**Electric linear actuator for care furniture**

**Who needs it**
- Makers of care beds, patient lifts and dental chairs. They need an electric push actuator that raises a person smoothly and keeps them there with the power off.

**Performance**
- Push 7,000 N and pull 1,200 N. Both ends pivot, so there is no side load.
- Stroke at least 180 mm, at 2.5 mm/s or more under full push.
- Duty 10%.
- Holds the full push without power.
- A worn or stripped drive must not drop the person.
- Stops by itself at both ends and can then be driven back. The control box gets no position signal.

**Room and mass**
- Pins no more than 500 mm apart when retracted.
- Body no more than 210 mm across and 105 mm high, cable apart.
- Mass no more than 4 kg.

**Surroundings**
- Indoors, wiped down and splashed: IP54.
- −20 to +50 °C.

**What it fits**
- Front: 12 mm pin in a fork 28 mm wide and 20 mm deep.
- Rear: 12 mm pin through an 8 mm lug.
- Control box: 24 V DC, limited to 10 A. Polarity sets the direction. The outlet is a two-pole 6.35 mm jack socket.

**Volume and cost**
- 20,000 a year.
- Works cost no more than €60, packed.

**Maker**
- A mid-sized drive maker with its own machining, gear cutting, moulding, press shop and assembly lines. Regular suppliers cover castings, forgings, powder metal, profiles, sheet metal, springs, rubber, electronics and standard parts.

# The design

## What 7,000 N asks of the drive

I size the drive for 8,000 N push and 1,500 N pull, to leave margin over the brief. With both ends pinned, the load runs along the axis. The worst case is full push at full extension, when the most screw stands in compression.

The actuator must hold without power, so the screw comes first. A ball screw of 3 mm lead would be driven back with 8,000 × 3 / 2π × 0.9 = 3.4 N m, and a brake would have to hold all of that. A trapezoidal Tr14x3 has a lead angle of 4.4°, below the friction angle of 5.9° at a greased friction of 0.1. A 4 mm lead on the same diameter gives 6.1° and would creep. The plain thread is also the cheaper one, which suits the €60.

Raising 8,000 N takes 8,000 × 6.25 mm × tan 10.3° = 9.1 N m, or about 9.6 N m with brake and bearings.

## Where the motor goes

In line with the screw, the motor adds its 104 mm of length. Even without the 14 mm gear wheel, the pins would stand about 540 mm apart, over the 500 mm limit. Beside the tube it fits, but the reduction then needs at least two spur pairs with an intermediate shaft and its bearings.

A worm gear does it in one step and turns the motor across the screw. The body becomes an L, 187 mm across and 91 mm high, and the pins stand 450 mm apart.

The ratio has two limits. A 1,700 rpm motor and a 3 mm lead need less than 34:1 for 2.5 mm/s. A 0.9 N m motor needs more than 27:1 if friction rises to 0.14. I take 28:1, which gives 3.0 mm/s. At friction 0.1 the worm is 56% efficient and the motor gives 9.6 / 28 / 0.56 = 0.61 N m.

## Keeping the thrust out of the housing

If the housing carried the thrust bearing, 8,000 N on a solid 37/30 mm shoulder would press at 22 MPa for as long as the bed stands loaded. Plastic creeps under that, and a metal housing costs mass.

So the rear clevis, in C45 steel, grows a cup that holds a double-row 3201 bearing. Push runs from eye to rod, nut, screw shoulder, coupling and bearing, straight into the clevis. Pull runs through an M10x1 lock nut and a lip rolled over the outer ring. The front 6301 bearing has 0.5 mm of float each way and only steadies the screw. The housing sees torque, worm thrust and spring force, so it can be PA6-GF30 with 3.5 mm walls.

Between bearing and nut, about 250 mm of screw with a 10.5 mm root buckles near π²EI/L² = 20 kN. In the 10.4 mm relief, 94 MPa of compression and 41 MPa of torsion combine to about 118 MPa, well within C45. The aluminium rod sees about 54 MPa beside its two pins; taken over all 640 mm between the eyes, it would buckle near 22 kN.

## Plastic where it rubs, steel where it pinches

The wheel and the drive nut are acetal, which runs on greased steel. The nut has 54 mm of full thread, so pressure is 8,000 / (18 turns × 59 mm²) = 7.5 MPa.

A 4 mm key straight into the wheel would press at about 68 MPa, roughly acetal's yield. A sintered steel coupling takes the key instead and drives the wheel through six splines at 5 MPa. Pressing forms splines, keyway and brake drum in one stroke, where bar stock would need several cuts; the cost aim decides for it.

The tooth force is 9.6 N m / 24.7 mm = 390 N. The plastic teeth are 0.5 mm thicker than half the pitch, and the steel worm thread is thinner to suit.

## Nobody may drop

Grease can bring friction down to 0.05. The load would then turn the screw with about 1.2 N m. A spring of two and a half coils grips the coupling's 27 mm drum; with greased steel on steel at a friction of 0.1 to 0.15, I estimate 1.4 to 3.6 N m in the lowering direction and 0.3 N m in lifting. One and a half coils could give as little as 1.0 N m, too little for the 1.2. It acts on the screw side, so it still works if the wheel strips.

A steel safety nut runs unloaded in a pocket of the drive nut, 1 mm from its floor. If the plastic thread strips, the floor lands on it. Face friction (about 7 N m) is then less than the 9 N m of lifting, so the safety nut turns with the screw: the actuator holds and lowers but no longer lifts.

In pull the floor moves away from the safety nut, and the stripped drive nut would slide to the end collar. So the drive nut reaches 5 mm further to the rear and holds a snap ring there, 1 mm behind the safety nut, which catches it. The screw's 16 mm shoulder passes through the ring's 19.4 mm bore, so the rear stop still works on the safety nut.

## Stopping at both ends on two wires

The two supply wires carry everything, so the limit switches sit in series with the motor, each bridged by a diode that lets current drive away from that end. The diodes aren't in the model yet and must be sized for the motor's current. The switches are 16 A types for 9.6 A.

A switch at each end of travel would need wires along the tube to the nose. Instead the outer tube floats. Two springs centre it with 52 N/mm × 2 mm = 104 N. Near each end the nut pushes the tube 3.5 mm, and its rear edge works one of two switches on a single board. If a switch fails, steel stops end the nut's travel 2 mm later in front and 3 mm later at the rear, where the safety nut first closes its 1 mm gap. Both come before the 7 mm float is used up.

In front, the end collar would press on the acetal nut with 7,000 N / 97 mm² = 72 MPa, near its yield. So a steel ring, screwed into the rod just ahead of the nut, meets the collar instead. The drag there, about 6 N m, tends to loosen the collar's screw; two dogs in a slot across the screw's tip take it.

The tube also stops the nut from turning, by six internal ribs. At friction 0.1 their drag at full load is about 66 N, below the preload.

## Made 20,000 times

- **Housing halves:** injection moulded. Ribs, cable combs and bosses all lie along the pull. Nine screws enter from below.
- **Outer tube:** extruded 6063-T6, so the ribs cost no machining; they are bored away at the ends. Then turned, slotted and anodised.
- **Motor bracket:** die-cast zinc, with the motor seat and the worm's bush seat cut in line.
- **Drive nut and guide bush:** moulded acetal. The nut's lead thread and the groove for its snap ring are cut afterwards.
- **Wheel:** turned, broached and hobbed, since moulded helical teeth need a cavity that turns.
- **Screw, worm, clevis, eye, safety nut, end collar and stop ring:** turned steel, milled where needed.
- **Rod:** 25 × 3 mm tube of 6063-T6, hard-anodised, whose 19 mm bore is already the tapping size for M20x1.
- **Coupling and eye bushes:** sintered.

Bought: motor, bearings, switches, key, pins, screws, circlip, snap rings, O-rings, wiper, cord clamp, grommet, and cable with plug.

## Building it up

1. Pin the worm to the motor shaft and screw on the bracket.
2. Snap the ring in behind the safety nut and run both nuts onto the screw. Screw the stop ring into the rod and the rod onto the nut. Fit the end collar through the rod's open front, screw on the eye, line it up, then drill and pin rod and nut.
3. Slide the tube with its springs and guide bush over the rod and fit the stop clip.
4. Fit front bearing, coupling, wheel, tail bearing and clevis. Roll the lip over and press in the eye bushes.
5. Lay this spindle in the lower half and anchor the brake spring. Add the wired board, clamp the cable and drop in the motor.
6. Lay in the seals, close, screw together and test.

## Check against the brief

- **Push 7,000 N:** to be tested. The screw has margin at 8,000 N. The wheel teeth (estimated 34 of 43 MPa) and the tail bearing's static load need proof.
- **Pull 1,200 N:** to be tested at the rolled lip.
- **Stroke:** met, 190 mm for at least 180 mm.
- **Speed:** met, 3.0 mm/s at rated motor speed, for at least 2.5 mm/s.
- **Duty:** to be tested. The motor has a thermal cut-out.
- **Pin distance:** met, 450 mm of 500 mm.
- **Body:** met, 187 × 91 mm of 210 × 105 mm.
- **Mass:** an estimated 3.9 kg, to be confirmed by weighing. The motor alone is 1.3 kg. A stainless rod would bring 4.2 kg; the aluminium one saves 277 mm × 207 mm² × 5.2 g/cm³ = 0.30 kg.
- **Holding:** to be tested with fresh grease. The brake's low estimate of 1.4 N m covers the 1.2 N m alone, with little to spare. But the drum runs in the same grease as the screw: at 0.05 there too, the brake would give only 0.4 N m. The drum's friction must be measured; below about 0.09 the spring needs more coils or preload. At the high estimate, lowering makes 23 W of heat at the drum and pulls the anchor with 250 N; both must be tested.
- **Stripped drive:** to be tested in push and pull. In push, the drive nut's floor presses on the safety nut with 8,000 N / 161 mm² = 50 MPa, about three quarters of acetal's yield; its creep must be worked out, and the face widened if it gives way. In pull, the snap ring presses on its groove in the acetal with 1,500 N / 52 mm² = 29 MPa, under half the yield; the test must show how far the groove creeps under a lasting pull.
- **End stops:** to be tested, also with a failed switch. In front, steel then meets steel, and the stop ring's thread loads the aluminium rod with about 60 MPa at 7,000 N. At the rear, the force passes through the drive nut's acetal floor. A load of 8,000 N alone gives the 50 MPa above, and the motor's pull adds to it; the sum must be worked out, and the face widened if it nears the yield.
- **IP54 and temperature:** to be tested. Cord, O-rings, wiper and grommet seal it; the synthetic grease covers −40 to 120 °C.
- **Pins, fork and lug:** met. The eye is 27.6 mm wide, the clevis slot 8.6 mm, and the holes are 12.1 and about 12.2 mm. The eye's corners swing 18.9 mm from the pin's centre, within the fork's 20 mm.
- **Supply:** met, 9.6 A of 10 A at the motor's rated 0.9 N m, through a 6.35 mm jack.
- **Cost and volume:** not costed. Parts, labour and packing must be added up against the €60, and cycle times against 20,000 a year. The plain screw thread, moulded housing, sintered coupling and extruded tube serve it.

One point stays open and one trade-off remains. The wheel does not survive a stalled motor without the control box's 10 A limit. Even at 10 A it gets about 0.94 × 28 × 0.56 = 14.7 N m, which takes its teeth to about 52 MPa, over the 43; it needs a wider face. The rolled clevis means that a worn spindle is replaced whole.

design.py (build123d, millimetres) builds the pieces and their assembly, and ends with product, the parts list, where each made piece names the folder of its shop programs. Its other words: bodies: what moves as one, the first standing still; joins: how the copies of a body hold; joints: a tree, each at 0 in the pose drawn; after: joints that move first; holds_by: the pair that keeps a setting, or hand, or load; flexible: thin and springy; stops: copies that meet at the end of a range; couples: gears, screws, belts and cables; followers: pushed along until they touch; springs: their two ends; cables: drawn only; order: each copy with the way it comes from, and how far; show: about six seconds of the product at work; stands: false if it is held, hung or bolted down; mounted: what a wall, door or bench holds; along: threaded on before the wire is fixed; tube: a soft hose that may be pinched shut; pushed: stays until it is moved on; yearly: how many are made in a year; spec: the ratings, loads, sizes and flows of such a product; harnesses: wires and cables with their ends, holds and runs, cut to length; fills: oil, gas, sand, potting or vacuum in a vessel, not drawn. Part 1 of 2:

FILE: design.py
"""Electric linear actuator: 24 V motor, worm gear, Tr14x3 lead screw, 190 mm stroke, 8000 N push."""
from functools import cache
from math import acos, asin, atan2, copysign, cos, degrees, pi, radians, sqrt, tan

from build123d import *


# Housing: x from the rear wall along the screw, z from the seam, which lies on the screw's axis
LENGTH, FAR_Y, HALF_H, HUMP_H = 292, 35, 29, 62
LEG_W, LEG_Y, HUMP_LEAN = 89, -152, 8
CURVE_Y, CURVE_X = -75, 31
BEVEL_Y, FLANK_X, FLANK_Y, NOSE_Y = -54, 112, -44, -32
EDGE_R, DRAFT = 4, 2
NOSE_D, NOSE_L = 50, 10
RECESS_AT, RECESS_L, RECESS_H, RECESS_DEEP = 50, 46, 32, 2.5
LUG_X, LUG_Y, LUG_L, LUG_H = 92, -19, 16, 5
LABEL_X, LABEL_Z, LABEL_W, LABEL_H, LABEL_R, LABEL_T = 41, 20, 65, 54, 1, 0.2
WALL, RIB, SPRING_RIB, RIB_DRAFT = 3.5, 2.6, 3.2, 0.5
COLLAR_D, COLLAR_X = 46, -2
GROOVE_W, GROOVE_H, CORD, REGISTER_H = 1.9, 1.35, 2, 1.5
BOSS_D, PILOT_D, TOWER_D, WELL_D, CLEAR_D, SEAT_T, TOWER_H = 9.6, 3.5, 12.6, 8.6, 4.6, 4, HUMP_H - HALF_H
BOSS_SEAL, BOSS_CORD, GLAND_D, GLAND_H = 4.5, 1.5, 7.8, 1.2  # O-ring round each screw
TUBE_RIBS, BOSS_Y, CORNER_BOSS = (141, 279), 22, (88.5, -45.5)
END_TOWERS, END_TOWER_Y, REAR_TOWER, FAR_TOWER = (14, 70), -138, (18, -25.3), (59, 23)
TOWERS = [*[(x, END_TOWER_Y) for x in END_TOWERS], REAR_TOWER, FAR_TOWER]
BOSSES = [(x, y, 0) for x in TUBE_RIBS for y in (-BOSS_Y, BOSS_Y)] + [(*CORNER_BOSS, 0)] + [(x, y, TOWER_H) for x, y in TOWERS]
BEARING_RIB_Y, WEBS, CLEVIS_WEB_L = 14, (5, 17), 22
HEEL_RIB_X, TAIL_RIB_X, TAIL_RIB_Y, TAIL_RIB_L = 9, 27.5, 2, 55
UPPER_BRACES = (3, 11), (3, 11), (3, 10), (2.5, 9.5)  # from and to, out from each tower
CRADLE_PITCH, CRADLE_W, CRADLE_H, CAGE_RELIEF = 30, 60, 12, 48
CABLE_Y, CABLE_D, GROMMET_D, GROMMET_BORE = -122, 6.1, 9, 5.8
FLANK = Pos(FLANK_X, FLANK_Y) * Rot(Z=degrees(atan2(NOSE_Y - FLANK_Y, LENGTH - FLANK_X))) * Pos(RECESS_AT, 0)

# Worm gear and motor. Greased (friction 0.1), 8000 N take 9.6 Nm at the wheel and 0.6 of the motor's 0.9 Nm.
MODULE, TEETH, PRESSURE, BACKLASH, WORM_D, CENTRES = 1.75, 28, 20, 0.25, 12.5, 31
THICKEN = 0.75  # the plastic teeth gain what the steel thread gives up
LEAD_ANGLE = degrees(asin(MODULE / WORM_D))
WORM_LEAD = pi * MODULE / cos(radians(LEAD_ANGLE))
WHEEL_D = TEETH * WORM_LEAD / pi
WORM_TIP, WORM_ROOT = WORM_D + 2 * MODULE, WORM_D - 2.5 * MODULE
WORM_FLAT = WORM_LEAD / 2 + THICKEN - 2.5 * MODULE * tan(radians(PRESSURE))
WHEEL_TIP = WHEEL_D + 2 * MODULE
WHEEL_X, WHEEL_W = 43, 14
SPLINES, SPLINE_MINOR, SPLINE_MAJOR, SPLINE_W, SPLINE_PLAY = 6, 21, 25, 5, 0.15  # ISO 14 straight spline
MOTOR_D, MOTOR_H, MOTOR_L, MOTOR_Y, SPIGOT_D, MOTOR_HOLES, SHAFT_D, SHAFT_L = 66, 54, 90, -40, 22, 36, 8, 18
WORM_Y, WORM_L, WORM_HUB, WORM_FROM, WORM_TO, WORM_BORE, PIN_D, PIN_Z, TIP_D, TIP_PLAY = -36, 56, 15, 27, 45, 15, 3, 7, 6, 0.08
PLATE_W, PLATE_T, SPIGOT_DEEP, CAGE_L, TIP_BUSH_D, TIP_BUSH_L = 62, 4, 3.5, 53, 8, 6
DRUM_D, BRAKE_X, BRAKE_WIRE, BRAKE_COILS, BRAKE_PITCH, TANG_L, HOOK_R, HOOK_L, ANCHOR_L = 27, 53, 2, 2.5, 2.5, 22, 3.2, 4, 13
BRAKE_FREE = 30  # degrees by which the free spring is wound tighter than it sits on the drum
BRAKE_R = (DRUM_D + BRAKE_WIRE) / 2
ANCHOR = Pos(BRAKE_X + HOOK_R, -TANG_L, -BRAKE_R - BRAKE_WIRE / 2)

# Outer tube: it floats between two springs and trips a limit switch after TRIP. Should that fail,
# a steel ring in the rod meets a steel collar of the screw after OVERRUN, before the tube has used up its FLOAT.
TUBE_D, TUBE_END, CAP_D, CAP_L = 33, 373, 34, 11
TUBE_X, TUBE_BORE, TUBE_BORED, TRIP, OVERRUN, FLOAT, RAMP_L, RAMP_H = 112, 29, 29.1, 3.5, 2, 7, 2, 1.5
GUIDES, GUIDE_W, GUIDE_D = 6, 3, 26  # ribs that keep the nut from turning
KEY_X, KEY_L, KEY_W, KEY_R = 254, 16, 4, 14.9
CLIP_Z, CLIP_T, CLIP_D = 3.8, 1.2, 30.4  # DIN 472 groove
RING_X, RING_T, RING_D, RING_GROOVE = 200, 1.5, 38.5, 31.3  # DIN 471 groove
SPRING_D, SPRING_WIRE, SPRING_L, SPRING_FREE, SPRING_COILS = 44, 5, 32, 34, 2
END_LEAD_IN, MIDDLE_LEAD_IN, LEAD_IN_H = 2.3, 0.35, 8  # ramps on the chambers' walls, which take the springs at their free length
BUSH_THREAD, BUSH_THREAD_L, BUSH_BORE, WIPER_D, WIPER_L, LIP_D, LIP_T = 30, 26, 25.2, 31, 4, 29.4, 1.2  # M30x1
SEAL_X, SEAL_CORD, SEAL_GROOVE, CAP_CORD, CAP_GLAND_D, CAP_GLAND_H = 295, 3.5, 38.7, 1, 30.5, 3
CAP_SEAL, CAP_SEAL_Z, CAP_GROOVE_W = 29, -1.7, 1.4  # the O-ring seals inside the tube's mouth, and the cap seats on its end
TUBE_L, KEY_SLOT = TUBE_END - TUBE_X, (KEY_L + 2 * FLOAT, KEY_W + 0.3)
CHAMBER, RING_Z, WIPER_Z = SPRING_L + RING_T / 2, RING_X - RING_T / 2 - TUBE_X, CAP_L - LIP_T - WIPER_L

# Rod and end fittings, for 12 mm pins: the eye swings in a fork 28 wide and 20 deep, the clevis on an 8 mm lug
ROD_D, ROD_END, EYE_L, EYE_HOLE_Z, FLANGE_D, FLANGE_T, FLANGE_SEAT = 25, 456, 33, 18, 18, 3.5, 10.3
CLEVIS_L, SLOT_W, SLOT_CHAMFER = 34, 8.6, 0.8
HOLE_D, EYE_BORE, EYE_BUSH_D, EYE_BUSH_L, EYE_BUSH_GRIP, SPOT_D = 12.1, 12.2, 15.5, 10, 0.04, 18.5
STROKE, ROD_IN, ROD_BORE, ROD_THREAD, ROD_PITCH, STUD_L = 190, -45, 19, 20, 1, 15  # M20x1
NUT_HEAD, NUT_PILOT, NUT_L, THREAD_SINK = 16, 9, 70, 1.9
SOCKET_D, SOCKET_L, ROD_PIN_D, ROD_PIN_L, ROD_PIN_R, ROD_PIN_Z = 20.3, 11, 4, 4, 8.2, 5
SAFETY_D, SAFETY_L, SAFETY_GAP, SAFETY_POCKET, CLUTCH_D, CLUTCH_CORD = 21.2, 11, 1, 21.4, 19, 1.5
CATCH_D, CATCH_BORE, CATCH_T, CATCH_CUT, NUT_SKIRT = 23.2, 19.4, 1.5, 6, 5  # snap ring behind the safety nut, for pull; the drive nut reaches back to hold it
STOP_RING_Z, STOP_RING_L, STOP_RING_BORE = NUT_L + 0.5, 4.5, 15  # screwed into the rod, ahead of the nut
SLOT_L, CLEVIS_HOLE_Z, NECK_D, NECK_L, NECK_SEAL, NECK_CORD, HEEL_L, HEEL_FLATS = 28, -19, 21.2, 4.5, 19, 1.5, 9, 30
CUP_D, CUP_BORE, CUP_RELIEF, ROLLED_T, ROLLED_D = 37, 20, 27, 0.8, 29.4
NUT_X = TUBE_X + CLIP_Z + CLIP_T - TRIP - ROD_IN + NUT_SKIRT
ROD_X, ROD_OUT = NUT_X + NUT_HEAD, ROD_IN + STROKE
ROD_L, ROD_TAPPED = ROD_END - ROD_X, (STOP_RING_Z + STOP_RING_L - NUT_HEAD + 4, STUD_L + 4)
BUSH_L, HARD_STOPS = TUBE_END + TRIP - ROD_X - ROD_OUT, (ROD_IN - OVERRUN, ROD_OUT + OVERRUN)

# Lead screw, Tr14x3 to ISO 2904, with bearings to ISO 15. The double-row 3201 sits in the steel clevis and
# takes push and pull; the 6301 floats in its pocket, so the housing carries neither.
SCREW_D, LEAD, ROOT_D, ROOT_FLAT, NUT_MINOR, NUT_MAJOR = 14, 3, 10.5, 1.05, 11, 14.5
SAFETY_FLAT = 1.4  # a wider groove, so that the safety nut runs unloaded
SCREW_X, SHANK_D, LOCK_D, LOCK_PITCH, SEAT_GRIP, END_PLAY = 9, 16, 10, 1, 0.005, 0.5  # seats k5
FEATHER_Z, FEATHER_L, FEATHER_W, FEATHER_SEAT, FEATHER_TOP = 43, 22, 4, 3.5, 7.8  # DIN 6885 keyways
END_D, END_T, END_THREAD, END_HOLE, END_SINK, END_TAPPED, END_DRILLED = 18.5, 6, 6, 6.4, 13.44, 13, 17.5
DOG_SPAN, DOG_W, DOG_L = 13, 4, 2.5  # two dogs key the end collar to the screw's slotted tip
BEARING_X, MAIN, TAIL, ABUTMENT_D, SHIM_D, SHIM_T, WASHER_T = 70, (12, 37, 12), (12, 32, 15.9), 19.5, 18, 1.2, 2.5
HUB_X = WHEEL_X - WHEEL_W / 2
TAIL_X = HUB_X - WASHER_T - SHIM_T - TAIL[2]
COUPLING_L, SPLINE_L, SHOULDER_Z = BEARING_X - HUB_X, WHEEL_W + 0.3, BEARING_X + MAIN[2] + SHIM_T - SCREW_X
STOP_Z, SCREW_L = NUT_X + HARD_STOPS[0] - SCREW_X, NUT_X + STOP_RING_Z + STOP_RING_L + HARD_STOPS[1] - SCREW_X

# Switch board: its origin lies midway between the crests of the two levers
BOARD_X, BOARD_L, BOARD_H, BOARD_T = 110, 44, 46, 1.6
RAIL_T, RAIL_W = 4.4, 9  # slotted uprights for the board's ends
SWITCH, SWITCH_Z, SWITCH_PINS, SWITCH_HOLE = (27.8, 10.3, 15.9), 5.3, 8, 1.4  # DIN 41635 form A, common pin at the lever's hinge
LEVER_ROOT, LEVER_AT, LEVER_W, LEVER_T, LEVER_R, LEVER_UP = -11, 9, 4, 0.3, 6, 3.5
LEVER_PRESS, LEVER_SPARE = 3, 0.5  # the switch changes over at half of the press
BOARD_Y = -sqrt((TUBE_D / 2) ** 2 - (SWITCH_Z - LEVER_W / 2) ** 2) - LEVER_UP - SWITCH[2] - BOARD_T
LEVER_SWING, LEVER_OVER = [degrees(asin(way / (LEVER_AT - LEVER_ROOT))) for way in (LEVER_PRESS, LEVER_SPARE)]

# Wiring: the supply cable runs over the motor's sleeved pair in a lane beside the cradles, below the seam
LANE_X, CABLE_Z, PAIR_Z, CABLE_SLOT, PAIR_SLOT, FUNNEL = 78, -6, -17, 5.7, 4.6, 1.5
COMB_W, COMB_T, KEEPER_X, KEEPER_W, KEEPER_T, KEEPER_GAP = 17, 2.2, 82, 10, 1.8, 0.3
JACKET_Y, LOOP_R, PAD_Y, PAD_PITCH, WIRE_HOLE = -35, 9, 3, 5.4, 1.75  # the jacket ends, and the wires turn back into the board
WIRE_PADS = [(LANE_X + 2 * LOOP_R - BOARD_X, PAD_Y + k * PAD_PITCH) for k in range(4)]
CLAMP, CLAMP_PITCH, CLAMP_W, CLAMP_T, CLAMP_BORE, CLAMP_LUG = Pos(WHEEL_X, CABLE_Y, CABLE_Z), 18, 9, 3, 5.3, 2
CLAMP_HOLES = [Pos(Y=way * CLAMP_PITCH / 2) for way in (-1, 1)]
FORK_Z, FORK_TURN, FORK_OUT, FORK_W, FORK_H = -20, -55, 10.5, 10, 8  # on a tower, it holds the pair where its wires part
FORK = Pos(END_TOWERS[1], END_TOWER_Y, FORK_Z) * Rot(Z=FORK_TURN) * Pos(X=-FORK_OUT)
TABS, TAB_DROP, TAB_L, TAB_T = {-14: 6.3, 14: 4.8}, 19, 8, 0.8  # DIN 46244; the motor's plus is the wider, so the leads can't be swapped

TUBE_HOLE, NECK_HOLE, GROMMET_HOLE = TUBE_D + 0.3, NECK_D + 0.2, GROMMET_D - 0.4
BASE = (Align.CENTER, Align.CENTER, Align.MIN)
ALONG_X, ALONG_Y = Rot(Y=90), Rot(X=-90)


def turned(*outline):
    """A body of revolution about Z from (diameter, z) corners."""
    with BuildPart() as body:
        with BuildSketch(Plane.XZ):
            Polygon(*[(d / 2, z) for d, z in outline], align=None)
        revolve(axis=Axis.Z)
    return body.part


def sleeve(bore, d, length):
    return turned((bore, 0), (d, 0), (d, length), (bore, length))


def shaft(outline, *grooves):
    """A solid round from (diameter, z) corners, with grooves (diameter, from, to)."""
    with BuildPart() as body:
        add(turned((0, outline[0][1]), *outline, (0, outline[-1][1])))
        add([Pos(Z=start) * sleeve(d, 2 * d, end - start) for d, start, end in grooves], mode=Mode.SUBTRACT)
    return body.part


def thread_grooves(floor_d, mouth_d, flat, angle, lead, start, turns):
    """The turns of a right-hand groove whose middle crosses +X at z = start."""
    wide = flat + abs(mouth_d - floor_d) * tan(radians(angle))
    corners = [(floor_d, -flat), (mouth_d, -wide), (mouth_d, wide), (floor_d, flat)]
    section = Face(Wire.make_polygon([(d / 2, 0, w / 2) for d, w in corners]))
    turn = Solid.sweep(section, Edge.make_helix(lead, lead, floor_d / 2), is_frenet=True)
    return [Pos(Z=start + k * lead) * turn for k in range(turns)]


def rib(x, y, size_x, size_y, tip, root):
    """A drafted wall about (x, y); its sizes hold at its tip."""
    grow = 2 * abs(root - tip) * tan(radians(RIB_DRAFT))
    with BuildPart() as wall:
        with BuildSketch(Plane((x, y, root), x_dir=(1, 0, 0), z_dir=(0, 0, tip - root))):
            Rectangle(size_x + grow, size_y + grow)
        extrude(amount=abs(root - tip), taper=RIB_DRAFT)
    return wall.part


def brace(x, y, width, start, end, tip, root):
    """A rib from the boss at (x, y) toward the wall beside it."""
    return rib(x, y + copysign(start + end, y) / 2, width, end - start, tip, root)


def post(x, y, d, tip, root, draft=RIB_DRAFT):
    """A drafted round; its diameter holds at its tip."""
    return Pos(x, y) * turned((0, tip), (d, tip), (d + 2 * abs(root - tip) * tan(radians(draft)), root), (0, root))


@cache
def plans():
    """The motor leg and the long leg at the seam."""
    with BuildSketch() as motor_leg:
        with BuildLine():
            Polyline((0, CURVE_Y), (0, LEG_Y), (LEG_W, LEG_Y), (LEG_W, FAR_Y), (CURVE_X, FAR_Y))
            TangentArc((0, CURVE_Y), (CURVE_X, FAR_Y), tangent=(0, 1))
        make_face()
    root_x, root_y = 2 * LEG_W - FLANK_X, 2 * BEVEL_Y - FLANK_Y
    with BuildSketch() as long_leg:
        Polygon((root_x, root_y), (FLANK_X, FLANK_Y), (LENGTH, NOSE_Y), (LENGTH, FAR_Y), (root_x, FAR_Y), align=None)
    return motor_leg.sketch, long_leg.sketch


@cache
def envelope(side, inset=0):
    """The solid form of the upper (1) or lower (-1) half, set in from its outside by inset."""
    with BuildPart() as form:
        for plan, height in zip(plans(), (HUMP_H if side > 0 else HALF_H, HALF_H)):
            with BuildSketch():
                add(plan)
                if inset:
                    offset(amount=-inset, kind=Kind.INTERSECTION)
            extrude(amount=height - inset, taper=DRAFT)
            if height == HUMP_H:
                split(bisect_by=Plane(Pos(LEG_W - inset, 0) * Rot(Y=90 - HUMP_LEAN)), keep=Keep.BOTTOM)
        fillet([e for e in form.edges() if e.center().Z > 1], max(EDGE_R - inset, 1))
        rear = COLLAR_X + inset / WALL * (NECK_L - 0.2)
        with Locations(ALONG_X):
            add(turned((0, rear), (ROD_D, rear), (COLLAR_D - 2 * inset, rear + 0.4), (COLLAR_D - 2 * inset, CURVE_X), (0, CURVE_X)))
            if not inset:
                nose = turned((0, LENGTH - WALL), (NOSE_D, LENGTH - WALL), (NOSE_D, LENGTH + NOSE_L - 0.5), (0, LENGTH + NOSE_L + 1))
                add(nose.fillet(1.5, nose.edges().filter_by(GeomType.CIRCLE).sort_by(Axis.Z)[-1:]))
        split(bisect_by=Plane.XY)
    return form.part if side > 0 else form.part.mirror(Plane.XY)


def recess(outside=1):
    """The shallow pocket in the long leg's flank."""
    with BuildPart() as pocket:
        with BuildSketch(Plane(FLANK * Pos(0, RECESS_DEEP) * ALONG_Y)):
            RectangleRounded(RECESS_L, RECESS_H, 2)
        extrude(amount=-RECESS_DEEP - outside, taper=-3)
    return pocket.part


@cache
def seam(short=0):
    """Three strips along the middle of the rim, from seal to seal at nose, clevis and grommet."""
    with BuildSketch() as outline:
        add(plans())
        fillet(outline.vertices().filter_by(lambda v: abs(v.Y - CURVE_Y) > 1), EDGE_R)
        with Locations(((COLLAR_X + LENGTH) / 2, 0)):
            Rectangle(LENGTH - COLLAR_X - 1, COLLAR_D)
        with Locations((SEAL_X + WALL / 2, 0)):
            Rectangle(NOSE_L, NOSE_D, align=(Align.MAX, Align.CENTER))
        with Locations(FLANK):
            Rectangle(RECESS_L, 2 * RECESS_DEEP, mode=Mode.SUBTRACT)
    with BuildSketch() as strips:
        for way, mode in ((1, Mode.ADD), (-1, Mode.SUBTRACT)):
            add(Face(outline.wire().offset_2d((way * GROOVE_W - WALL) / 2)), mode=mode)
        for x, y, opening in ((SEAL_X, 0, SEAL_GROOVE), (0, 0, NECK_HOLE), (0, CABLE_Y, GROMMET_HOLE)):
            with Locations((x, y)):
                Rectangle(4 * WALL, opening - 1.4 + 2 * short, mode=Mode.SUBTRACT)
    return strips.faces().sort_by(SortBy.AREA)


def motor_can(play=0):
    """A round can with two flats."""
    with BuildPart() as can:
        add(turned((0, 0), (MOTOR_D + play, 0), (MOTOR_D + play, 3 - MOTOR_L), (MOTOR_D - 6, -MOTOR_L), (0, -MOTOR_L)))
        Box(2 * MOTOR_D, MOTOR_H + play, 3 * MOTOR_L, mode=Mode.INTERSECT)
    return can.part


def spring_lead_ins():
    with BuildPart() as ramps:
        with BuildSketch(Plane.XZ):
            Polygon((RING_T / 2 - MIDDLE_LEAD_IN, 0), (RING_T / 2, -LEAD_IN_H / 4), (CHAMBER, -LEAD_IN_H), (CHAMBER + END_LEAD_IN, 0),
                    (CHAMBER, LEAD_IN_H), (RING_T / 2, LEAD_IN_H / 4), align=None)
        extrude(amount=SPRING_D / 2 + 2, both=True)
        mirror(about=Plane.YZ)
    return Pos(X=RING_X) * ramps.part


def board_room():
    """Close at the board's top and bottom, with a funnel at the seam."""
    with BuildPart() as room:
        for z, along, across in ((0, 1.8, 2.6), (3, 0.7, 0.6), (BOARD_H / 2 + 0.2, 0.3, 0.2)):
            with BuildSketch(Plane.XY.offset(z)):
                Rectangle(BOARD_L + along, BOARD_T + across)
        loft(ruled=True)
        mirror(about=Plane.XY)
    return Pos(BOARD_X, BOARD_Y + BOARD_T / 2 + 0.1) * room.part


def seats():
    """What ribs and floor leave free for clevis, wheel, bearing, tube, springs, seal, motor, board and grommet."""
    tube, spring, ring, shoulder, cup = TUBE_HOLE, SPRING_D + 2, RING_D + 1, MAIN[1] - 7, CUP_D + 0.1
    steps = [(NECK_HOLE, COLLAR_X - 1, COLLAR_X + NECK_L), (cup, COLLAR_X + NECK_L + HEEL_L - END_PLAY, HUB_X),
             (WHEEL_TIP + 1.4, HUB_X - 1, HUB_X + WHEEL_W + 1.2),
             (shoulder, BEARING_X - 2 * RIB, LEG_W + 1), (MAIN[1], BEARING_X - END_PLAY, BEARING_X + MAIN[2] + END_PLAY),
             (tube, TUBE_X, TUBE_END), (ring, RING_X - RING_T, RING_X + RING_T),
             (spring, RING_X - CHAMBER, RING_X - RING_T / 2), (spring, RING_X + RING_T / 2, RING_X + CHAMBER),
             (SEAL_GROOVE, SEAL_X - 2.3, SEAL_X + 2.3)]
    rooms = [ALONG_X * post(0, 0, d, a, b, 0) for d, a, b in steps]
    with BuildPart() as heel:
        with Locations(Pos(COLLAR_X + NECK_L - 0.2, 0) * ALONG_X):
            Cylinder(cup / 2, HEEL_L, align=BASE)
            Box(HEEL_FLATS + 0.2, 2 * CUP_D, 2 * CUP_D, mode=Mode.INTERSECT)
    return rooms + [heel.part, spring_lead_ins(), board_room(),
                    Pos(WHEEL_X, MOTOR_Y + 1, CENTRES) * ALONG_Y * (motor_can(0.1) + post(0, 0, CAGE_RELIEF, 0, 2 * PLATE_T - 1, 0)),
                    Pos(0, CABLE_Y) * ALONG_X * post(0, 0, GROMMET_HOLE, -1, 2 * WALL, 0)]


def housing_half(side, own_ribs, posts):
    """Shell and ribs that both halves share."""
    low, high, across = side * HALF_H, side * (HUMP_H if side > 0 else HALF_H), 3 * FAR_Y
    with BuildPart() as half:
        add(own_ribs)
        # tube guides, spring chambers and gussets of the key
        add([rib(x, 0, RIB, across, 0, low) for x in TUBE_RIBS])
        add([rib(RING_X + way * (CHAMBER + SPRING_RIB / 2), 0, SPRING_RIB, across, 0, low) for way in (-1, 1)])
        add(rib(RING_X, 0, RING_T, across, 0, low))
        add([rib(KEY_X + way * KEY_L / 4, 0, RIB, KEY_L, side * (TUBE_D / 2 + 0.5), low) for way in (-1, 1)])
        # main bearing pocket
        middle, span = BEARING_X + MAIN[2] / 2, MAIN[2] + RIB
        add([rib(middle + way * span / 2, BEARING_RIB_Y, RIB, 2 * FAR_Y, 0, high) for way in (-1, 1)])
        add([rib(middle, way * y, span, RIB, 0, high) for y in WEBS for way in (-1, 1)])
        # pocket and cradle of the clevis
        add([rib(COLLAR_X + 1 + CLEVIS_WEB_L / 2, way * WEBS[0], CLEVIS_WEB_L, RIB, 0, high) for way in (-1, 1)])
        add(rib(HEEL_RIB_X, 0, RIB, COLLAR_D, 0, side * COLLAR_D / 2))
        add(rib(TAIL_RIB_X, TAIL_RIB_Y, RIB, TAIL_RIB_L, 0, high))
        # board rails and wall behind the recess
        add([rib(BOARD_X + way * BOARD_L / 2, BOARD_Y - 0.5, RAIL_T, RAIL_W, 0, low) for way in (-1, 1)])
        add(FLANK * rib(0, 0, RECESS_L + 2 * WALL, 2 * (WALL + RECESS_DEEP), 0, low))
        add(envelope(side, WALL / 2), mode=Mode.INTERSECT)
        add([envelope(side) - envelope(side, WALL), *posts])
        add(seats() + [recess()], mode=Mode.SUBTRACT)
        with BuildSketch(Plane.XY.offset(side * KEY_R)):  # key for the tube
            with Locations((KEY_X, 0)):
                SlotOverall(KEY_L, KEY_W)
        extrude(amount=side * (HALF_H - 1 - KEY_R), taper=-RIB_DRAFT)
    return half.part


def cradle_places(play):
    return MOTOR_Y + PLATE_T + RIB / 2 + play, MOTOR_Y - RIB / 2 - play, MOTOR_Y - CRADLE_PITCH, MOTOR_Y - 2 * CRADLE_PITCH


COMBS = cradle_places(0.15)[1:3]  # two cradles go on across the lane


def screw_wells():
    return [post(x, y, WELL_D, z - SEAT_T, -HALF_H - 1) for x, y, z in BOSSES]


def wire_slot(width, top):
    """A notch across a rib, a little narrower than the leads that lie along Y in it, with a funnel at the rib's top."""
    half, neck = width / 2, top - FUNNEL
    wide = half + neck * tan(radians(RIB_DRAFT))
    with BuildPart() as slot:
        with BuildSketch(Plane.XZ):
            Polygon((0, 0), (half, 0), (wide, neck), (wide + FUNNEL / 2, top), (0, top), align=None)
            mirror(about=Plane.YZ)
            Circle(half)
        extrude(amount=RIB / 2 + 0.5, both=True)
    return slot.part


def clamp_saddle(floor):
    """Two bosses, a notched web that bites the jacket, and gussets whose tips locate the cord clamp."""
    across = CLAMP_W + 2 * CLAMP_LUG
    with BuildPart() as saddle:
        add(rib(0, 0, RIB, CLAMP_PITCH + across, CLAMP_LUG, floor))
        for at in CLAMP_HOLES:
            add([at * post(0, 0, CLAMP_W, 0, floor), at * rib(0, 0, across, RIB, CLAMP_LUG, floor)])
            add(at * post(0, 0, PILOT_D - 0.1, 0, floor, -RIB_DRAFT), mode=Mode.SUBTRACT)
        with BuildSketch():
            SlotCenterToCenter(CLAMP_PITCH, CLAMP_W + 0.3, rotation=90)
        extrude(amount=CLAMP_T, taper=-10, mode=Mode.SUBTRACT)
        with Locations(ALONG_X):
            Hole(CLAMP_BORE / 2)
    return saddle.part


def make_upper_housing():
    keepers = [rib(KEEPER_X, y, KEEPER_W, KEEPER_T, KEEPER_GAP, TOWER_H + 1) for y in cradle_places(0.25)[1:3]]  # they shut the combs
    cradles = [rib(WHEEL_X - 2, y, LEG_W, RIB, TOWER_H, HUMP_H) for y in cradle_places(0.25)]
    braces = [brace(x, y, RIB, start, end, TOWER_H + REGISTER_H + 1, HUMP_H) for (x, y), (start, end) in zip(TOWERS, UPPER_BRACES)]
    with BuildPart() as upper:
        add(housing_half(1, cradles + braces + keepers, [post(x, y, BOSS_D, z, z + HALF_H - 1) for x, y, z in BOSSES]))
        add([post(x, y, PILOT_D, z, z + HALF_H - WALL, -RIB_DRAFT) for x, y, z in BOSSES], mode=Mode.SUBTRACT)
        with BuildSketch(Plane.XY.offset(HALF_H)):
            with Locations((LUG_X, LUG_Y)):
                SlotOverall(LUG_L, WALL, rotation=90)
        extrude(amount=LUG_H, taper=DRAFT)
    return upper.part


def make_lower_housing():
    floor = 1 - HALF_H
    anchor = [ANCHOR * post(0, 0, WELL_D, 0, -HALF_H)]  # for the brake spring's hook
    cradles = [rib(WHEEL_X, y, CRADLE_W, RIB, CRADLE_H, floor) for y in cradle_places(0.15)]
    cradles += [rib(WHEEL_X + way * CRADLE_W / 4, MOTOR_Y + (PLATE_T - CRADLE_PITCH) / 2, RIB, CRADLE_PITCH + PLATE_T + 2, CENTRES - MOTOR_H / 2 - 0.2, floor)
                for way in (-1, 1)]  # webs that take the worm's thrust
    braces = [Pos(FAR_TOWER) * rib(7.5, 0, 4, RIB, 0, floor), Pos(REAR_TOWER) * rib(7.5, 1.5, 4, RIB, 0, floor),
              brace(*REAR_TOWER, 6, 5.5, 9.5, 0, floor), brace(TUBE_RIBS[1], -BOSS_Y, 7, 5, 9, 0, floor),
              *[brace(x, END_TOWER_Y, RIB, 5.5, 12.5, 0, floor) for x in END_TOWERS]]
    combs = [rib(LANE_X, y, COMB_W, COMB_T, 0, floor) for y in COMBS] + [FORK * rib(0, 0, FORK_W, RIB, FORK_H, floor - FORK_Z)]
    with BuildPart() as lower:
        add(housing_half(-1, anchor + braces + combs + [CLAMP * clamp_saddle(floor - CABLE_Z)], cradles + [post(x, y, TOWER_D, z, floor) for x, y, z in BOSSES]))
        for width, z in ((CABLE_SLOT, CABLE_Z), (PAIR_SLOT, PAIR_Z)):
            add([Pos(LANE_X, y, z) * wire_slot(width, -z) for y in COMBS], mode=Mode.SUBTRACT)
        add(FORK * wire_slot(PAIR_SLOT, FORK_H), mode=Mode.SUBTRACT)
        add([*screw_wells(), ANCHOR * post(0, 0, PILOT_D - 0.1, 0, BRAKE_WIRE - ANCHOR_L - 0.5, -RIB_DRAFT)], mode=Mode.SUBTRACT)
        add([post(x, y, CLEAR_D, z - SEAT_T, z) for x, y, z in BOSSES], mode=Mode.SUBTRACT)
        add([post(x, y, GLAND_D, z - GLAND_H, z) for x, y, z in BOSSES], mode=Mode.SUBTRACT)
        with Locations((*REAR_TOWER, TOWER_H), (*FAR_TOWER, TOWER_H)):  # rims that set the halves to each other
            add(sleeve(BOSS_D + 0.3, TOWER_D, REGISTER_H))
        extrude(seam(), GROOVE_H, dir=(0, 0, -1), mode=Mode.SUBTRACT)
    return lower.part


def make_label():
    with BuildPart() as label:
        with BuildSketch():
            RectangleRounded(LABEL_W, LABEL_H, LABEL_R)
        extrude(amount=LABEL_T)
    return label.part


def tube_section():
    with BuildSketch() as section:
        Circle(TUBE_D / 2)
        Circle(TUBE_BORE / 2, mode=Mode.SUBTRACT)
        with PolarLocations(GUIDE_D / 2, GUIDES, 30):
            RectangleRounded(2.5, GUIDE_W, 0.4, align=(Align.MIN, Align.CENTER))
    return section.sketch


MOUTH_OUTLINE = [(CAP_GLAND_D + 0.5, TUBE_L), (CAP_GLAND_D, TUBE_L - 0.7), (CAP_GLAND_D, TUBE_L - CAP_GLAND_H), (BUSH_THREAD, TUBE_L - CAP_GLAND_H)]
CAP_GROOVE = (CAP_SEAL, CAP_SEAL_Z - CAP_GROOVE_W / 2, CAP_SEAL_Z + CAP_GROOVE_W / 2)


def make_outer_tube():
    with BuildPart() as tube:
        extrude(tube_section(), TUBE_L)
        clip_end = CLIP_Z + CLIP_T
        add([turned((TUBE_D - 2 * RAMP_H, 0), (TUBE_D, 0), (TUBE_D, RAMP_L)),
             turned((TUBE_D - 0.6, TUBE_L), (TUBE_D, TUBE_L), (TUBE_D, TUBE_L - 0.6)),
             Pos(Z=RING_Z) * sleeve(RING_GROOVE, CAP_D, RING_T + 0.1),
             post(0, 0, TUBE_BORED, 0, clip_end, 0), post(0, 0, CLIP_D, CLIP_Z - 0.1, clip_end, 0),
             post(0, 0, TUBE_BORED, TUBE_L - BUSH_L - 0.5, TUBE_L, 0),
             post(0, 0, BUSH_THREAD, TUBE_L - BUSH_THREAD_L - 2, TUBE_L, 0), shaft(MOUTH_OUTLINE)], mode=Mode.SUBTRACT)
        with BuildSketch(Plane.YZ):
            with Locations((0, KEY_X - TUBE_X)):
                SlotOverall(*KEY_SLOT, rotation=90)
        extrude(amount=TUBE_D, both=True, mode=Mode.SUBTRACT)
    return tube.part


def guide_bush_blank():
    return turned((BUSH_BORE - 0.3, -BUSH_L), (TUBE_BORE - 0.7, -BUSH_L), (TUBE_BORE - 0.3, -BUSH_THREAD_L), (BUSH_THREAD, -BUSH_THREAD_L),
                  (BUSH_THREAD, 0), (CAP_D - 0.3, 0), (CAP_D, CAP_L - 0.5),
                  (CAP_D - 1, CAP_L), (LIP_D, CAP_L), (LIP_D - 0.1, WIPER_Z), (ROD_D + 1.2, WIPER_Z), (ROD_D + 1, 1), (BUSH_BORE - 1.2, 0))


def make_guide_bush():
    with BuildPart() as bush:
        add(guide_bush_blank())
        add(post(0, 0, WIPER_D, WIPER_Z, WIPER_Z + WIPER_L, 0), mode=Mode.SUBTRACT)
        add(Pos(Z=CAP_GROOVE[1]) * sleeve(CAP_SEAL, CAP_D, CAP_GROOVE_W), mode=Mode.SUBTRACT)
        Hole(BUSH_BORE / 2)
    return bush.part


ROD_PINS = [Pos(Z=ROD_PIN_Z) * Rot(X=a) * Pos(Z=ROD_PIN_R) for a in (90, -90)]


def rod_pin_holes():
    return [place * post(0, 0, ROD_PIN_D, 0, 2 * ROD_PIN_L, 0) for place in ROD_PINS]


def make_rod():
    with BuildPart() as rod:
        add(sleeve(ROD_BORE, ROD_D, ROD_L))
        chamfer(rod.edges().filter_by(GeomType.CIRCLE).group_by(SortBy.RADIUS)[-1], 0.3)
        add([post(0, 0, ROD_THREAD, 0, ROD_TAPPED[0], 0), post(0, 0, ROD_THREAD, ROD_L - ROD_TAPPED[1], ROD_L, 0)], mode=Mode.SUBTRACT)
        add([post(0, 0, SOCKET_D, 0, SOCKET_L, 0), *rod_pin_holes()], mode=Mode.SUBTRACT)
    return rod.part


EYE_OUTLINE = [(ROD_THREAD - 1.6, -STUD_L), (ROD_THREAD, 0.8 - STUD_L), (ROD_THREAD, 0), (ROD_D - 0.6, 0), (ROD_D, 0.3), (ROD_D, EYE_L - 1), (ROD_D - 2, EYE_L)]
EYE_RELIEF = (ROD_THREAD - 1.6, -3, 0)


def make_front_eye():
    with BuildPart() as eye:
        add(shaft(EYE_OUTLINE, EYE_RELIEF))
        with Locations(*[Pos(Z=EYE_HOLE_Z) * Rot(X=a) * Pos(Z=FLANGE_SEAT + FLANGE_T) for a in (90, -90)]):
            CounterBoreHole(EYE_BUSH_D / 2, SPOT_D / 2, FLANGE_T)
    return eye.part


def make_eye_bush():
    seat = EYE_BUSH_D + EYE_BUSH_GRIP
    return turned((EYE_BORE, -EYE_BUSH_L), (seat - 1.4, -EYE_BUSH_L), (seat - 0.5, 0.4 - EYE_BUSH_L), (seat, 0.4 - EYE_BUSH_L), (seat, 0), (FLANGE_D, 0),
                  (FLANGE_D, FLANGE_T - 0.5), (FLANGE_D - 0.5, FLANGE_T - 0.5), (FLANGE_D - 2, FLANGE_T), (EYE_BORE, FLANGE_T))


HEEL_END, CUP_SEAT = NECK_L + HEEL_L, TAIL_X - COLLAR_X
CUP_END, CUP_FLOOR = CUP_SEAT + TAIL[2], SCREW_X - COLLAR_X
CUP_POINT, ROLLED_OUT = CUP_FLOOR - CUP_BORE / 2 * tan(radians(20)), TAIL[1] + 2 * ROLLED_T
UNROLLED_END = CUP_END + ROLLED_T * (ROLLED_OUT**2 - ROLLED_D**2) / (ROLLED_OUT**2 - TAIL[1] ** 2)
CLEVIS_OUTLINE = [(ROD_D - 2, -CLEVIS_L), (ROD_D, 1 - CLEVIS_L), (ROD_D, NECK_L / 2), (CUP_D, NECK_L / 2),
                  (CUP_D, CUP_END - 2), (ROLLED_OUT, CUP_END - 0.5), (ROLLED_OUT, CUP_END)]
CUP_OUTLINE = [(TAIL[1], UNROLLED_END), (TAIL[1], CUP_SEAT), (CUP_RELIEF, CUP_SEAT), (CUP_RELIEF, CUP_SEAT - 1), (CUP_BORE, CUP_SEAT - 1)]
CLEVIS_NECK, CLEVIS_GROOVE = (NECK_D, 0, NECK_L), (NECK_SEAL, NECK_L / 2 - 1, NECK_L / 2 + 1)


def make_rear_clevis(rolled=True):
    with BuildPart() as clevis:
        add(shaft(CLEVIS_OUTLINE, CLEVIS_NECK, CLEVIS_GROOVE))
        with Locations((0, 0, -CLEVIS_L)):
            Box(ROD_D, SLOT_W, SLOT_L, align=BASE, mode=Mode.SUBTRACT)
        with BuildSketch(Plane.YZ), Locations((0, -CLEVIS_L)):
            RegularPolygon(SLOT_W / 2 + SLOT_CHAMFER, 4)
        extrude(amount=ROD_D, both=True, mode=Mode.SUBTRACT)
        with Locations(Pos(Z=CLEVIS_HOLE_Z) * ALONG_Y):
            Hole(HOLE_D / 2)
        with Locations((0, 0, NECK_L)), PolarLocations(HEEL_FLATS / 2, 2):
            Box(CUP_D, CUP_D, HEEL_L, align=(Align.MIN, Align.CENTER, Align.MIN), mode=Mode.SUBTRACT)
        # seat of the 3201, room for the lock nut, and the lip that is rolled over the outer ring
        add(turned((0, UNROLLED_END), *CUP_OUTLINE, (CUP_BORE, CUP_FLOOR), (0, CUP_POINT)), mode=Mode.SUBTRACT)
        with Locations((0, 0, CUP_END)):
            add(sleeve(ROLLED_D, ROLLED_OUT, ROLLED_T) if rolled else sleeve(TAIL[1], ROLLED_OUT, UNROLLED_END - CUP_END))
    return clevis.part


def nut_thread(length, flat):
    return thread_grooves(NUT_MAJOR, NUT_MINOR - 0.5, flat, 15, LEAD, -LEAD, int(length / LEAD) + 3)


def drive_nut_core():
    """The pocket for the safety nut, and the rear half of the cored hole."""
    floor = SAFETY_L + SAFETY_GAP
    return shaft([(SAFETY_POCKET + 1.2, -NUT_SKIRT), (SAFETY_POCKET + 0.2, 1.2 - NUT_SKIRT), (SAFETY_POCKET, floor), (NUT_MINOR + 2 * THREAD_SINK, floor),
                  (NUT_MINOR, floor + THREAD_SINK), (NUT_MINOR - 0.55, (floor + NUT_L) / 2)])


def drive_nut_blank():
    thread_from, middle = NUT_HEAD + NUT_PILOT, (SAFETY_L + SAFETY_GAP + NUT_L) / 2
    with BuildPart() as blank:
        add(shaft([(TUBE_BORE - 0.4, -NUT_SKIRT), (TUBE_BORE - 0.75, NUT_HEAD), (ROD_THREAD + 0.2, NUT_HEAD), (ROD_THREAD, thread_from),
                   (ROD_THREAD, NUT_L - 0.7), (ROD_THREAD - 1.4, NUT_L), (NUT_MINOR, NUT_L), (NUT_MINOR - 0.55, middle)]))
        with PolarLocations(GUIDE_D / 2 + 1.8, GUIDES, 30):
            add(rib(0, 0, 4, GUIDE_W + 0.4, -NUT_SKIRT, NUT_HEAD), mode=Mode.SUBTRACT)
        add(drive_nut_core(), mode=Mode.SUBTRACT)
    return blank.part


def make_drive_nut():
    # The lead thread is cut, where a larger plant unscrews a core
    with BuildPart() as nut:
        add(drive_nut_blank())
        with Locations((0, 0, NUT_L)):
            CounterSinkHole(NUT_MINOR / 2, NUT_MINOR / 2 + THREAD_SINK, counter_sink_angle=90)
        add([Pos(Z=NUT_HEAD) * hole for hole in rod_pin_holes()], mode=Mode.SUBTRACT)
        add(post(0, 0, CATCH_D, -SAFETY_GAP - CATCH_T, 0.1 - SAFETY_GAP, 0), mode=Mode.SUBTRACT)  # groove of the catch ring
        add(nut_thread(NUT_L, ROOT_FLAT), mode=Mode.SUBTRACT)
    return nut.part


SAFETY_OUTLINE = [(SAFETY_D - 0.6, SAFETY_L), (SAFETY_D, SAFETY_L - 0.3), (SAFETY_D, 0)]
CLUTCH_GROOVE = (CLUTCH_D, SAFETY_L / 2 - 1, SAFETY_L / 2 + 1)


def make_safety_nut():
    """Only an O-ring's friction takes it along. Once the load lies on it, it holds and lowers, but turns with the screw instead of lifting."""
    with BuildPart() as nut:
        add(shaft(SAFETY_OUTLINE, CLUTCH_GROOVE))
        Hole(NUT_MINOR / 2)
        chamfer(nut.edges().filter_by(GeomType.CIRCLE).group_by(SortBy.RADIUS)[0], THREAD_SINK)
        add(nut_thread(SAFETY_L, SAFETY_FLAT), mode=Mode.SUBTRACT)
    return nut.part


SEAT_D, TAIL_Z, MAIN_Z, THREAD_FROM = MAIN[0] + SEAT_GRIP, TAIL_X - SCREW_X, BEARING_X - SCREW_X, STOP_Z + 5
JOURNAL_OUTLINE = [(LOCK_D - 1.6, 0), (LOCK_D, 0.8), (LOCK_D, TAIL_Z + 2), (SEAT_D - 1, TAIL_Z + 2), (SEAT_D, TAIL_Z + 2.5),
                   (SEAT_D, SHOULDER_Z), (SHANK_D, SHOULDER_Z)]
CREST_OUTLINE = [(SHANK_D, STOP_Z + 1), (SCREW_D, STOP_Z + 1), (SCREW_D, SCREW_L - 0.5), (SCREW_D - 1, SCREW_L)]
LOCK_RELIEF, SEAT_RELIEF = (LOCK_D - 1.5, TAIL_Z, TAIL_Z + 2), (MAIN[0] - 0.02, TAIL_Z + TAIL[2], MAIN_Z)
SCREW_RELIEF = (ROOT_D - 0.1, STOP_Z, THREAD_FROM)
THREAD_START = STOP_Z + LEAD + (LEAD / 2 - HARD_STOPS[0]) % LEAD


def make_lead_screw():
    # Too long for the thread roller, so the thread is cut, with a run-out, and polished
    with BuildPart() as screw:
        add(shaft(JOURNAL_OUTLINE + CREST_OUTLINE, LOCK_RELIEF, SEAT_RELIEF, SCREW_RELIEF))
        add(make_feather_key(), mode=Mode.SUBTRACT)
        with Locations((0, 0, SCREW_L)):
            add(turned((0, 0), (END_THREAD, 0), (END_THREAD, -END_TAPPED), (END_THREAD - 1, -END_TAPPED), (END_THREAD - 1, 1.5 - END_DRILLED), (0, -END_DRILLED)), mode=Mode.SUBTRACT)
            Box(2 * SCREW_D, DOG_W, 2 * DOG_L, mode=Mode.SUBTRACT)
        add(thread_grooves(ROOT_D, SCREW_D + 0.5, ROOT_FLAT, 15, LEAD, THREAD_START, int((SCREW_L - THREAD_START) / LEAD) + 2), mode=Mode.SUBTRACT)
    return screw.part


END_OUTLINE = [(END_D - 2, END_T), (END_D, END_T - 1), (END_D, 0)]


def make_end_collar():
    """It keeps the nut on the screw and steadies the screw's tip in the rod."""
    with BuildPart() as collar:
        add(shaft(END_OUTLINE))
        with Locations((0, 0, 0.2 - DOG_L)):
            Box(DOG_SPAN, DOG_W - 0.1, DOG_L, align=BASE)
        with Locations((0, 0, END_T)):
            CounterSinkHole(END_HOLE / 2, END_SINK / 2, counter_sink_angle=90)
    return collar.part


def make_stop_ring():
    """It meets the end collar in place of the acetal nut; a slot takes the driver."""
    with BuildPart() as ring:
        add(turned((STOP_RING_BORE, 0), (ROD_THREAD - 1, 0), (ROD_THREAD, 0.5), (ROD_THREAD, STOP_RING_L - 0.5),
                   (ROD_THREAD - 1, STOP_RING_L), (STOP_RING_BORE, STOP_RING_L)))
        Box(2 * ROD_THREAD, 3, 3, mode=Mode.SUBTRACT)
    return ring.part


WORM_OUTLINE = [(WORM_HUB - 1, 0), (WORM_HUB, 0.5), (WORM_HUB, WORM_FROM - 1), (WORM_TIP, WORM_FROM - 1), (WORM_TIP, WORM_TO),
                (TIP_D - TIP_PLAY, WORM_TO), (TIP_D - TIP_PLAY, WORM_L - 0.5), (TIP_D - 1, WORM_L)]
WORM_RELIEF = (WORM_ROOT - 0.2, WORM_FROM - 6, WORM_FROM)
WORM_START = -WORM_Y - 2.25 * WORM_LEAD  # a groove faces the wheel's top tooth


def make_worm():
    with BuildPart() as worm:
        add(shaft(WORM_OUTLINE, WORM_RELIEF))
        add(thread_grooves(WORM_ROOT, WORM_TIP + 0.5, WORM_FLAT, PRESSURE, WORM_LEAD, WORM_START, 5), mode=Mode.SUBTRACT)
        add(turned((0, 0), (SHAFT_D, 0), (SHAFT_D, WORM_BORE), (0, WORM_BORE + 1.4)), mode=Mode.SUBTRACT)
        with Locations(Pos(Z=PIN_Z) * ALONG_X):
            Hole(PIN_D / 2)
    return worm.part


def spline_section(play=0):
    with BuildSketch() as section:
        with PolarLocations(0, SPLINES // 2, angular_range=180):
            Rectangle(2 * SPLINE_MAJOR, SPLINE_W + play)
        Circle((SPLINE_MAJOR + play) / 2, mode=Mode.INTERSECT)
        Circle((SPLINE_MINOR + play) / 2)
    return section.sketch


def coupling_bore():
    with BuildSketch() as bore:
        Circle(MAIN[0] / 2 + 0.04)
        Rectangle(FEATHER_TOP, FEATHER_W + 0.06, align=(Align.MIN, Align.CENTER))
    return bore.sketch


def make_coupling():
    """Splines for the wheel, then the brake drum."""
    drum_end = COUPLING_L - 1.5
    with BuildPart() as coupling:
        extrude(spline_section(), SPLINE_L)
        add(shaft([(DRUM_D, SPLINE_L), (DRUM_D, drum_end - 0.6), (DRUM_D - 0.5, drum_end - 0.6), (DRUM_D - 2.5, drum_end),
                   (ABUTMENT_D + 0.5, drum_end), (ABUTMENT_D, COUPLING_L)]))
        extrude(coupling_bore(), COUPLING_L, mode=Mode.SUBTRACT)
    return coupling.part


def tooth_gap():
    """A right-hand involute gap on +X."""
    pitch_r, width = WHEEL_D / 2, WHEEL_W + 0.4
    twist = degrees(width * tan(radians(LEAD_ANGLE)) / pitch_r)

    def involute(r):
        angle = acos(min(1, pitch_r * cos(radians(PRESSURE)) / r))
        return tan(angle) - angle

    def flank(r, side):
        return Vector(r, 0).rotate(Axis.Z, side * degrees(pi / TEETH / 2 + (BACKLASH - THICKEN) / WHEEL_D + involute(r) - involute(pitch_r)) - twist / 2)

    with BuildSketch(Plane.XY.offset((WHEEL_W - width) / 2)) as section:
        with BuildLine():
            flanks = [Spline([flank(pitch_r + MODULE * k, side) for k in (-1.25, -0.8, -0.4, 0, 0.4, 0.8, 1.2)]) for side in (1, -1)]
            for end in (0, 1):
                Line(flanks[0] @ end, flanks[1] @ end)
        make_face()
    return Solid.extrude_linear_with_rotation(section.sketch.face(), (0, 0, 0), (0, 0, width), twist)


def make_worm_wheel():
    # Cut from bar, since moulded helical teeth need a cavity that turns
    gap = tooth_gap()
    with BuildPart() as wheel:
        Cylinder(WHEEL_TIP / 2, WHEEL_W, align=BASE)
        extrude(spline_section(SPLINE_PLAY), WHEEL_W, mode=Mode.SUBTRACT)
        with PolarLocations(0, TEETH, 180 / TEETH):
            add(gap, mode=Mode.SUBTRACT)
    return wheel.part


def make_brake_spring():
    """Right-hand coils on the greased steel drum, too few to lock: they drag 0.3 Nm as the rod extends, and 1.4 to 3.6 Nm as it comes back."""
    with BuildPart() as spring:
        with BuildLine(Plane.YZ.offset(BRAKE_R)) as tang:
            Line((HOOK_L - TANG_L, 2 * HOOK_R), (-TANG_L, 2 * HOOK_R))
            CenterArc((-TANG_L, HOOK_R), HOOK_R, 90, 180)
            Line((-TANG_L, 0), (0, 0))
        with BuildSketch(Plane((BRAKE_R, HOOK_L - TANG_L, 2 * HOOK_R), z_dir=(0, 1, 0))):
            Circle(BRAKE_WIRE / 2)
        sweep(path=Wire([*tang.line.edges(), Edge.make_helix(BRAKE_PITCH, BRAKE_COILS * BRAKE_PITCH, BRAKE_R)]))
    return spring.part


def cage_room():
    return shaft([(SPIGOT_D - 0.6, 0), (SPIGOT_D - 4, CAGE_L)])


def bracket_casting():
    with BuildPart() as casting:
        with BuildSketch():
            RectangleRounded(PLATE_W, MOTOR_H, 4)
        extrude(amount=PLATE_T, taper=DRAFT)
        add(post(0, 0, SPIGOT_D + 1, CAGE_L + 2.5, PLATE_T, DRAFT))
        fillet(casting.edges().filter_by(GeomType.CIRCLE).filter_by(lambda e: e.radius > SPIGOT_D / 2), 0.8)
        with BuildSketch(Plane.YZ):  # window for the wheel
            Polygon((5, PLATE_T + 4), (SPIGOT_D, PLATE_T + 4), (SPIGOT_D, CAGE_L + 3), (3, CAGE_L + 3), align=None)
        extrude(amount=SPIGOT_D, both=True, mode=Mode.SUBTRACT)
        add(post(0, 0, TIP_BUSH_D + 5.5, CAGE_L + TIP_BUSH_L, CAGE_L, DRAFT))
        add([cage_room(), post(0, 0, TIP_BUSH_D - 1, CAGE_L, CAGE_L + TIP_BUSH_L, DRAFT),
             *[post(x, 0, 4.5, PLATE_T, 0, DRAFT) for x in (-MOTOR_HOLES / 2, MOTOR_HOLES / 2)]], mode=Mode.SUBTRACT)
    return casting.part

def make_motor_bracket():
    """The seats of the motor's spigot and of the worm's bush are cut in line."""
    with BuildPart() as bracket:
        add(bracket_casting())
        Hole(TIP_BUSH_D / 2)
        Cylinder(SPIGOT_D / 2, SPIGOT_DEEP, align=BASE, mode=Mode.SUBTRACT)
    return bracket.part


SWITCH_PLACES = [Rot(Z=a) * Pos(TRIP - LEVER_AT, -SWITCH_Z, BOARD_T) for a in (0, 180)]
LEVER_PLACES = [place * Pos(LEVER_ROOT, 0, SWITCH[2]) for place in SWITCH_PLACES]


def make_switch_board():
    with BuildPart() as board:
        with BuildSketch():
            Rectangle(BOARD_L, BOARD_H)
            with Locations([Pos(Z=-BOARD_T) * place for place in SWITCH_PLACES]), GridLocations(SWITCH_PINS, 0, 3, 1):
                Circle(SWITCH_HOLE / 2, mode=Mode.SUBTRACT)
            with Locations(WIRE_PADS):
                Circle(WIRE_HOLE / 2, mode=Mode.SUBTRACT)
        extrude(amount=BOARD_T)
    return board.part


def make_centring_spring():
    """Its ends are closed and ground, to bear on ring and wall at once."""
    return sleeve(SPRING_D - 2 * SPRING_WIRE, SPRING_D, SPRING_L)


# Bought parts
def make_motor():
    with BuildPart() as motor:
        add([motor_can(), post(0, 0, SPIGOT_D, 3, 0, 0), post(0, 0, 34, -MOTOR_L - 14, -MOTOR_L, 4)])
        add(post(0, 0, SHAFT_D + 0.05, 3, -MOTOR_L, 0), mode=Mode.SUBTRACT)
        with GridLocations(MOTOR_HOLES, 0, 2, 1):
            Hole(2, 8)
        for x, width in TABS.items():
            with Locations((x, TAB_DROP, -MOTOR_L)):
                Box(TAB_T, width, 2 * TAB_L)
    return motor.part


def make_motor_shaft():
    with BuildPart() as rotor:
        add(post(0, 0, SHAFT_D, -MOTOR_L, SHAFT_L, 0))
        with Locations(Pos(Z=WORM_Y - MOTOR_Y + PIN_Z) * ALONG_X):
            Hole(PIN_D / 2)
    return rotor.part


def make_bearing(bore, outside, width, share=0.32):
    race = bore + share * (outside - bore)
    return sleeve(bore, race, width), sleeve(race + 0.1, outside, width)


def make_split_ring(bore, outside, thick, gap=4):
    with BuildPart() as ring:
        add(sleeve(bore, outside, thick))
        Box(outside, gap, 3 * thick, align=(Align.MIN, Align.CENTER, Align.CENTER), mode=Mode.SUBTRACT)
    return ring.part


def make_o_ring(bore, cord):
    return Torus((bore + cord) / 2, cord / 2)


def make_wiper():
    return turned((ROD_D + 2, 0), (WIPER_D, 0), (WIPER_D, WIPER_L), (ROD_D - 0.9, WIPER_L), (ROD_D - 0.9, WIPER_L - 1))


def make_feather_key():
    with BuildPart() as key:
        with BuildSketch(Plane.YZ.offset(FEATHER_SEAT)), Locations((0, FEATHER_Z)):
            SlotOverall(FEATHER_L, FEATHER_W, rotation=90)
        extrude(amount=FEATHER_W)
    return key.part


def make_lock_nut():
    with BuildPart() as nut:
        with BuildSketch():
            RegularPolygon(8, 6, major_radius=False)
        extrude(amount=5)
        Hole(LOCK_D / 2)
    return nut.part


def make_tapping_screw(length):
    with BuildPart() as screw:
        add(turned((0, -length), (0.8, -length), (4.2, 3.4 - length), (4.2, 0), (8, 0), (8, 2), (5.2, 3.5), (0, 3.5)))
        with Locations((0, 0, 3.5)), PolarLocations(0, 2, angular_range=180):
            Box(4.4, 1, 3.8, mode=Mode.SUBTRACT)
    return screw.part
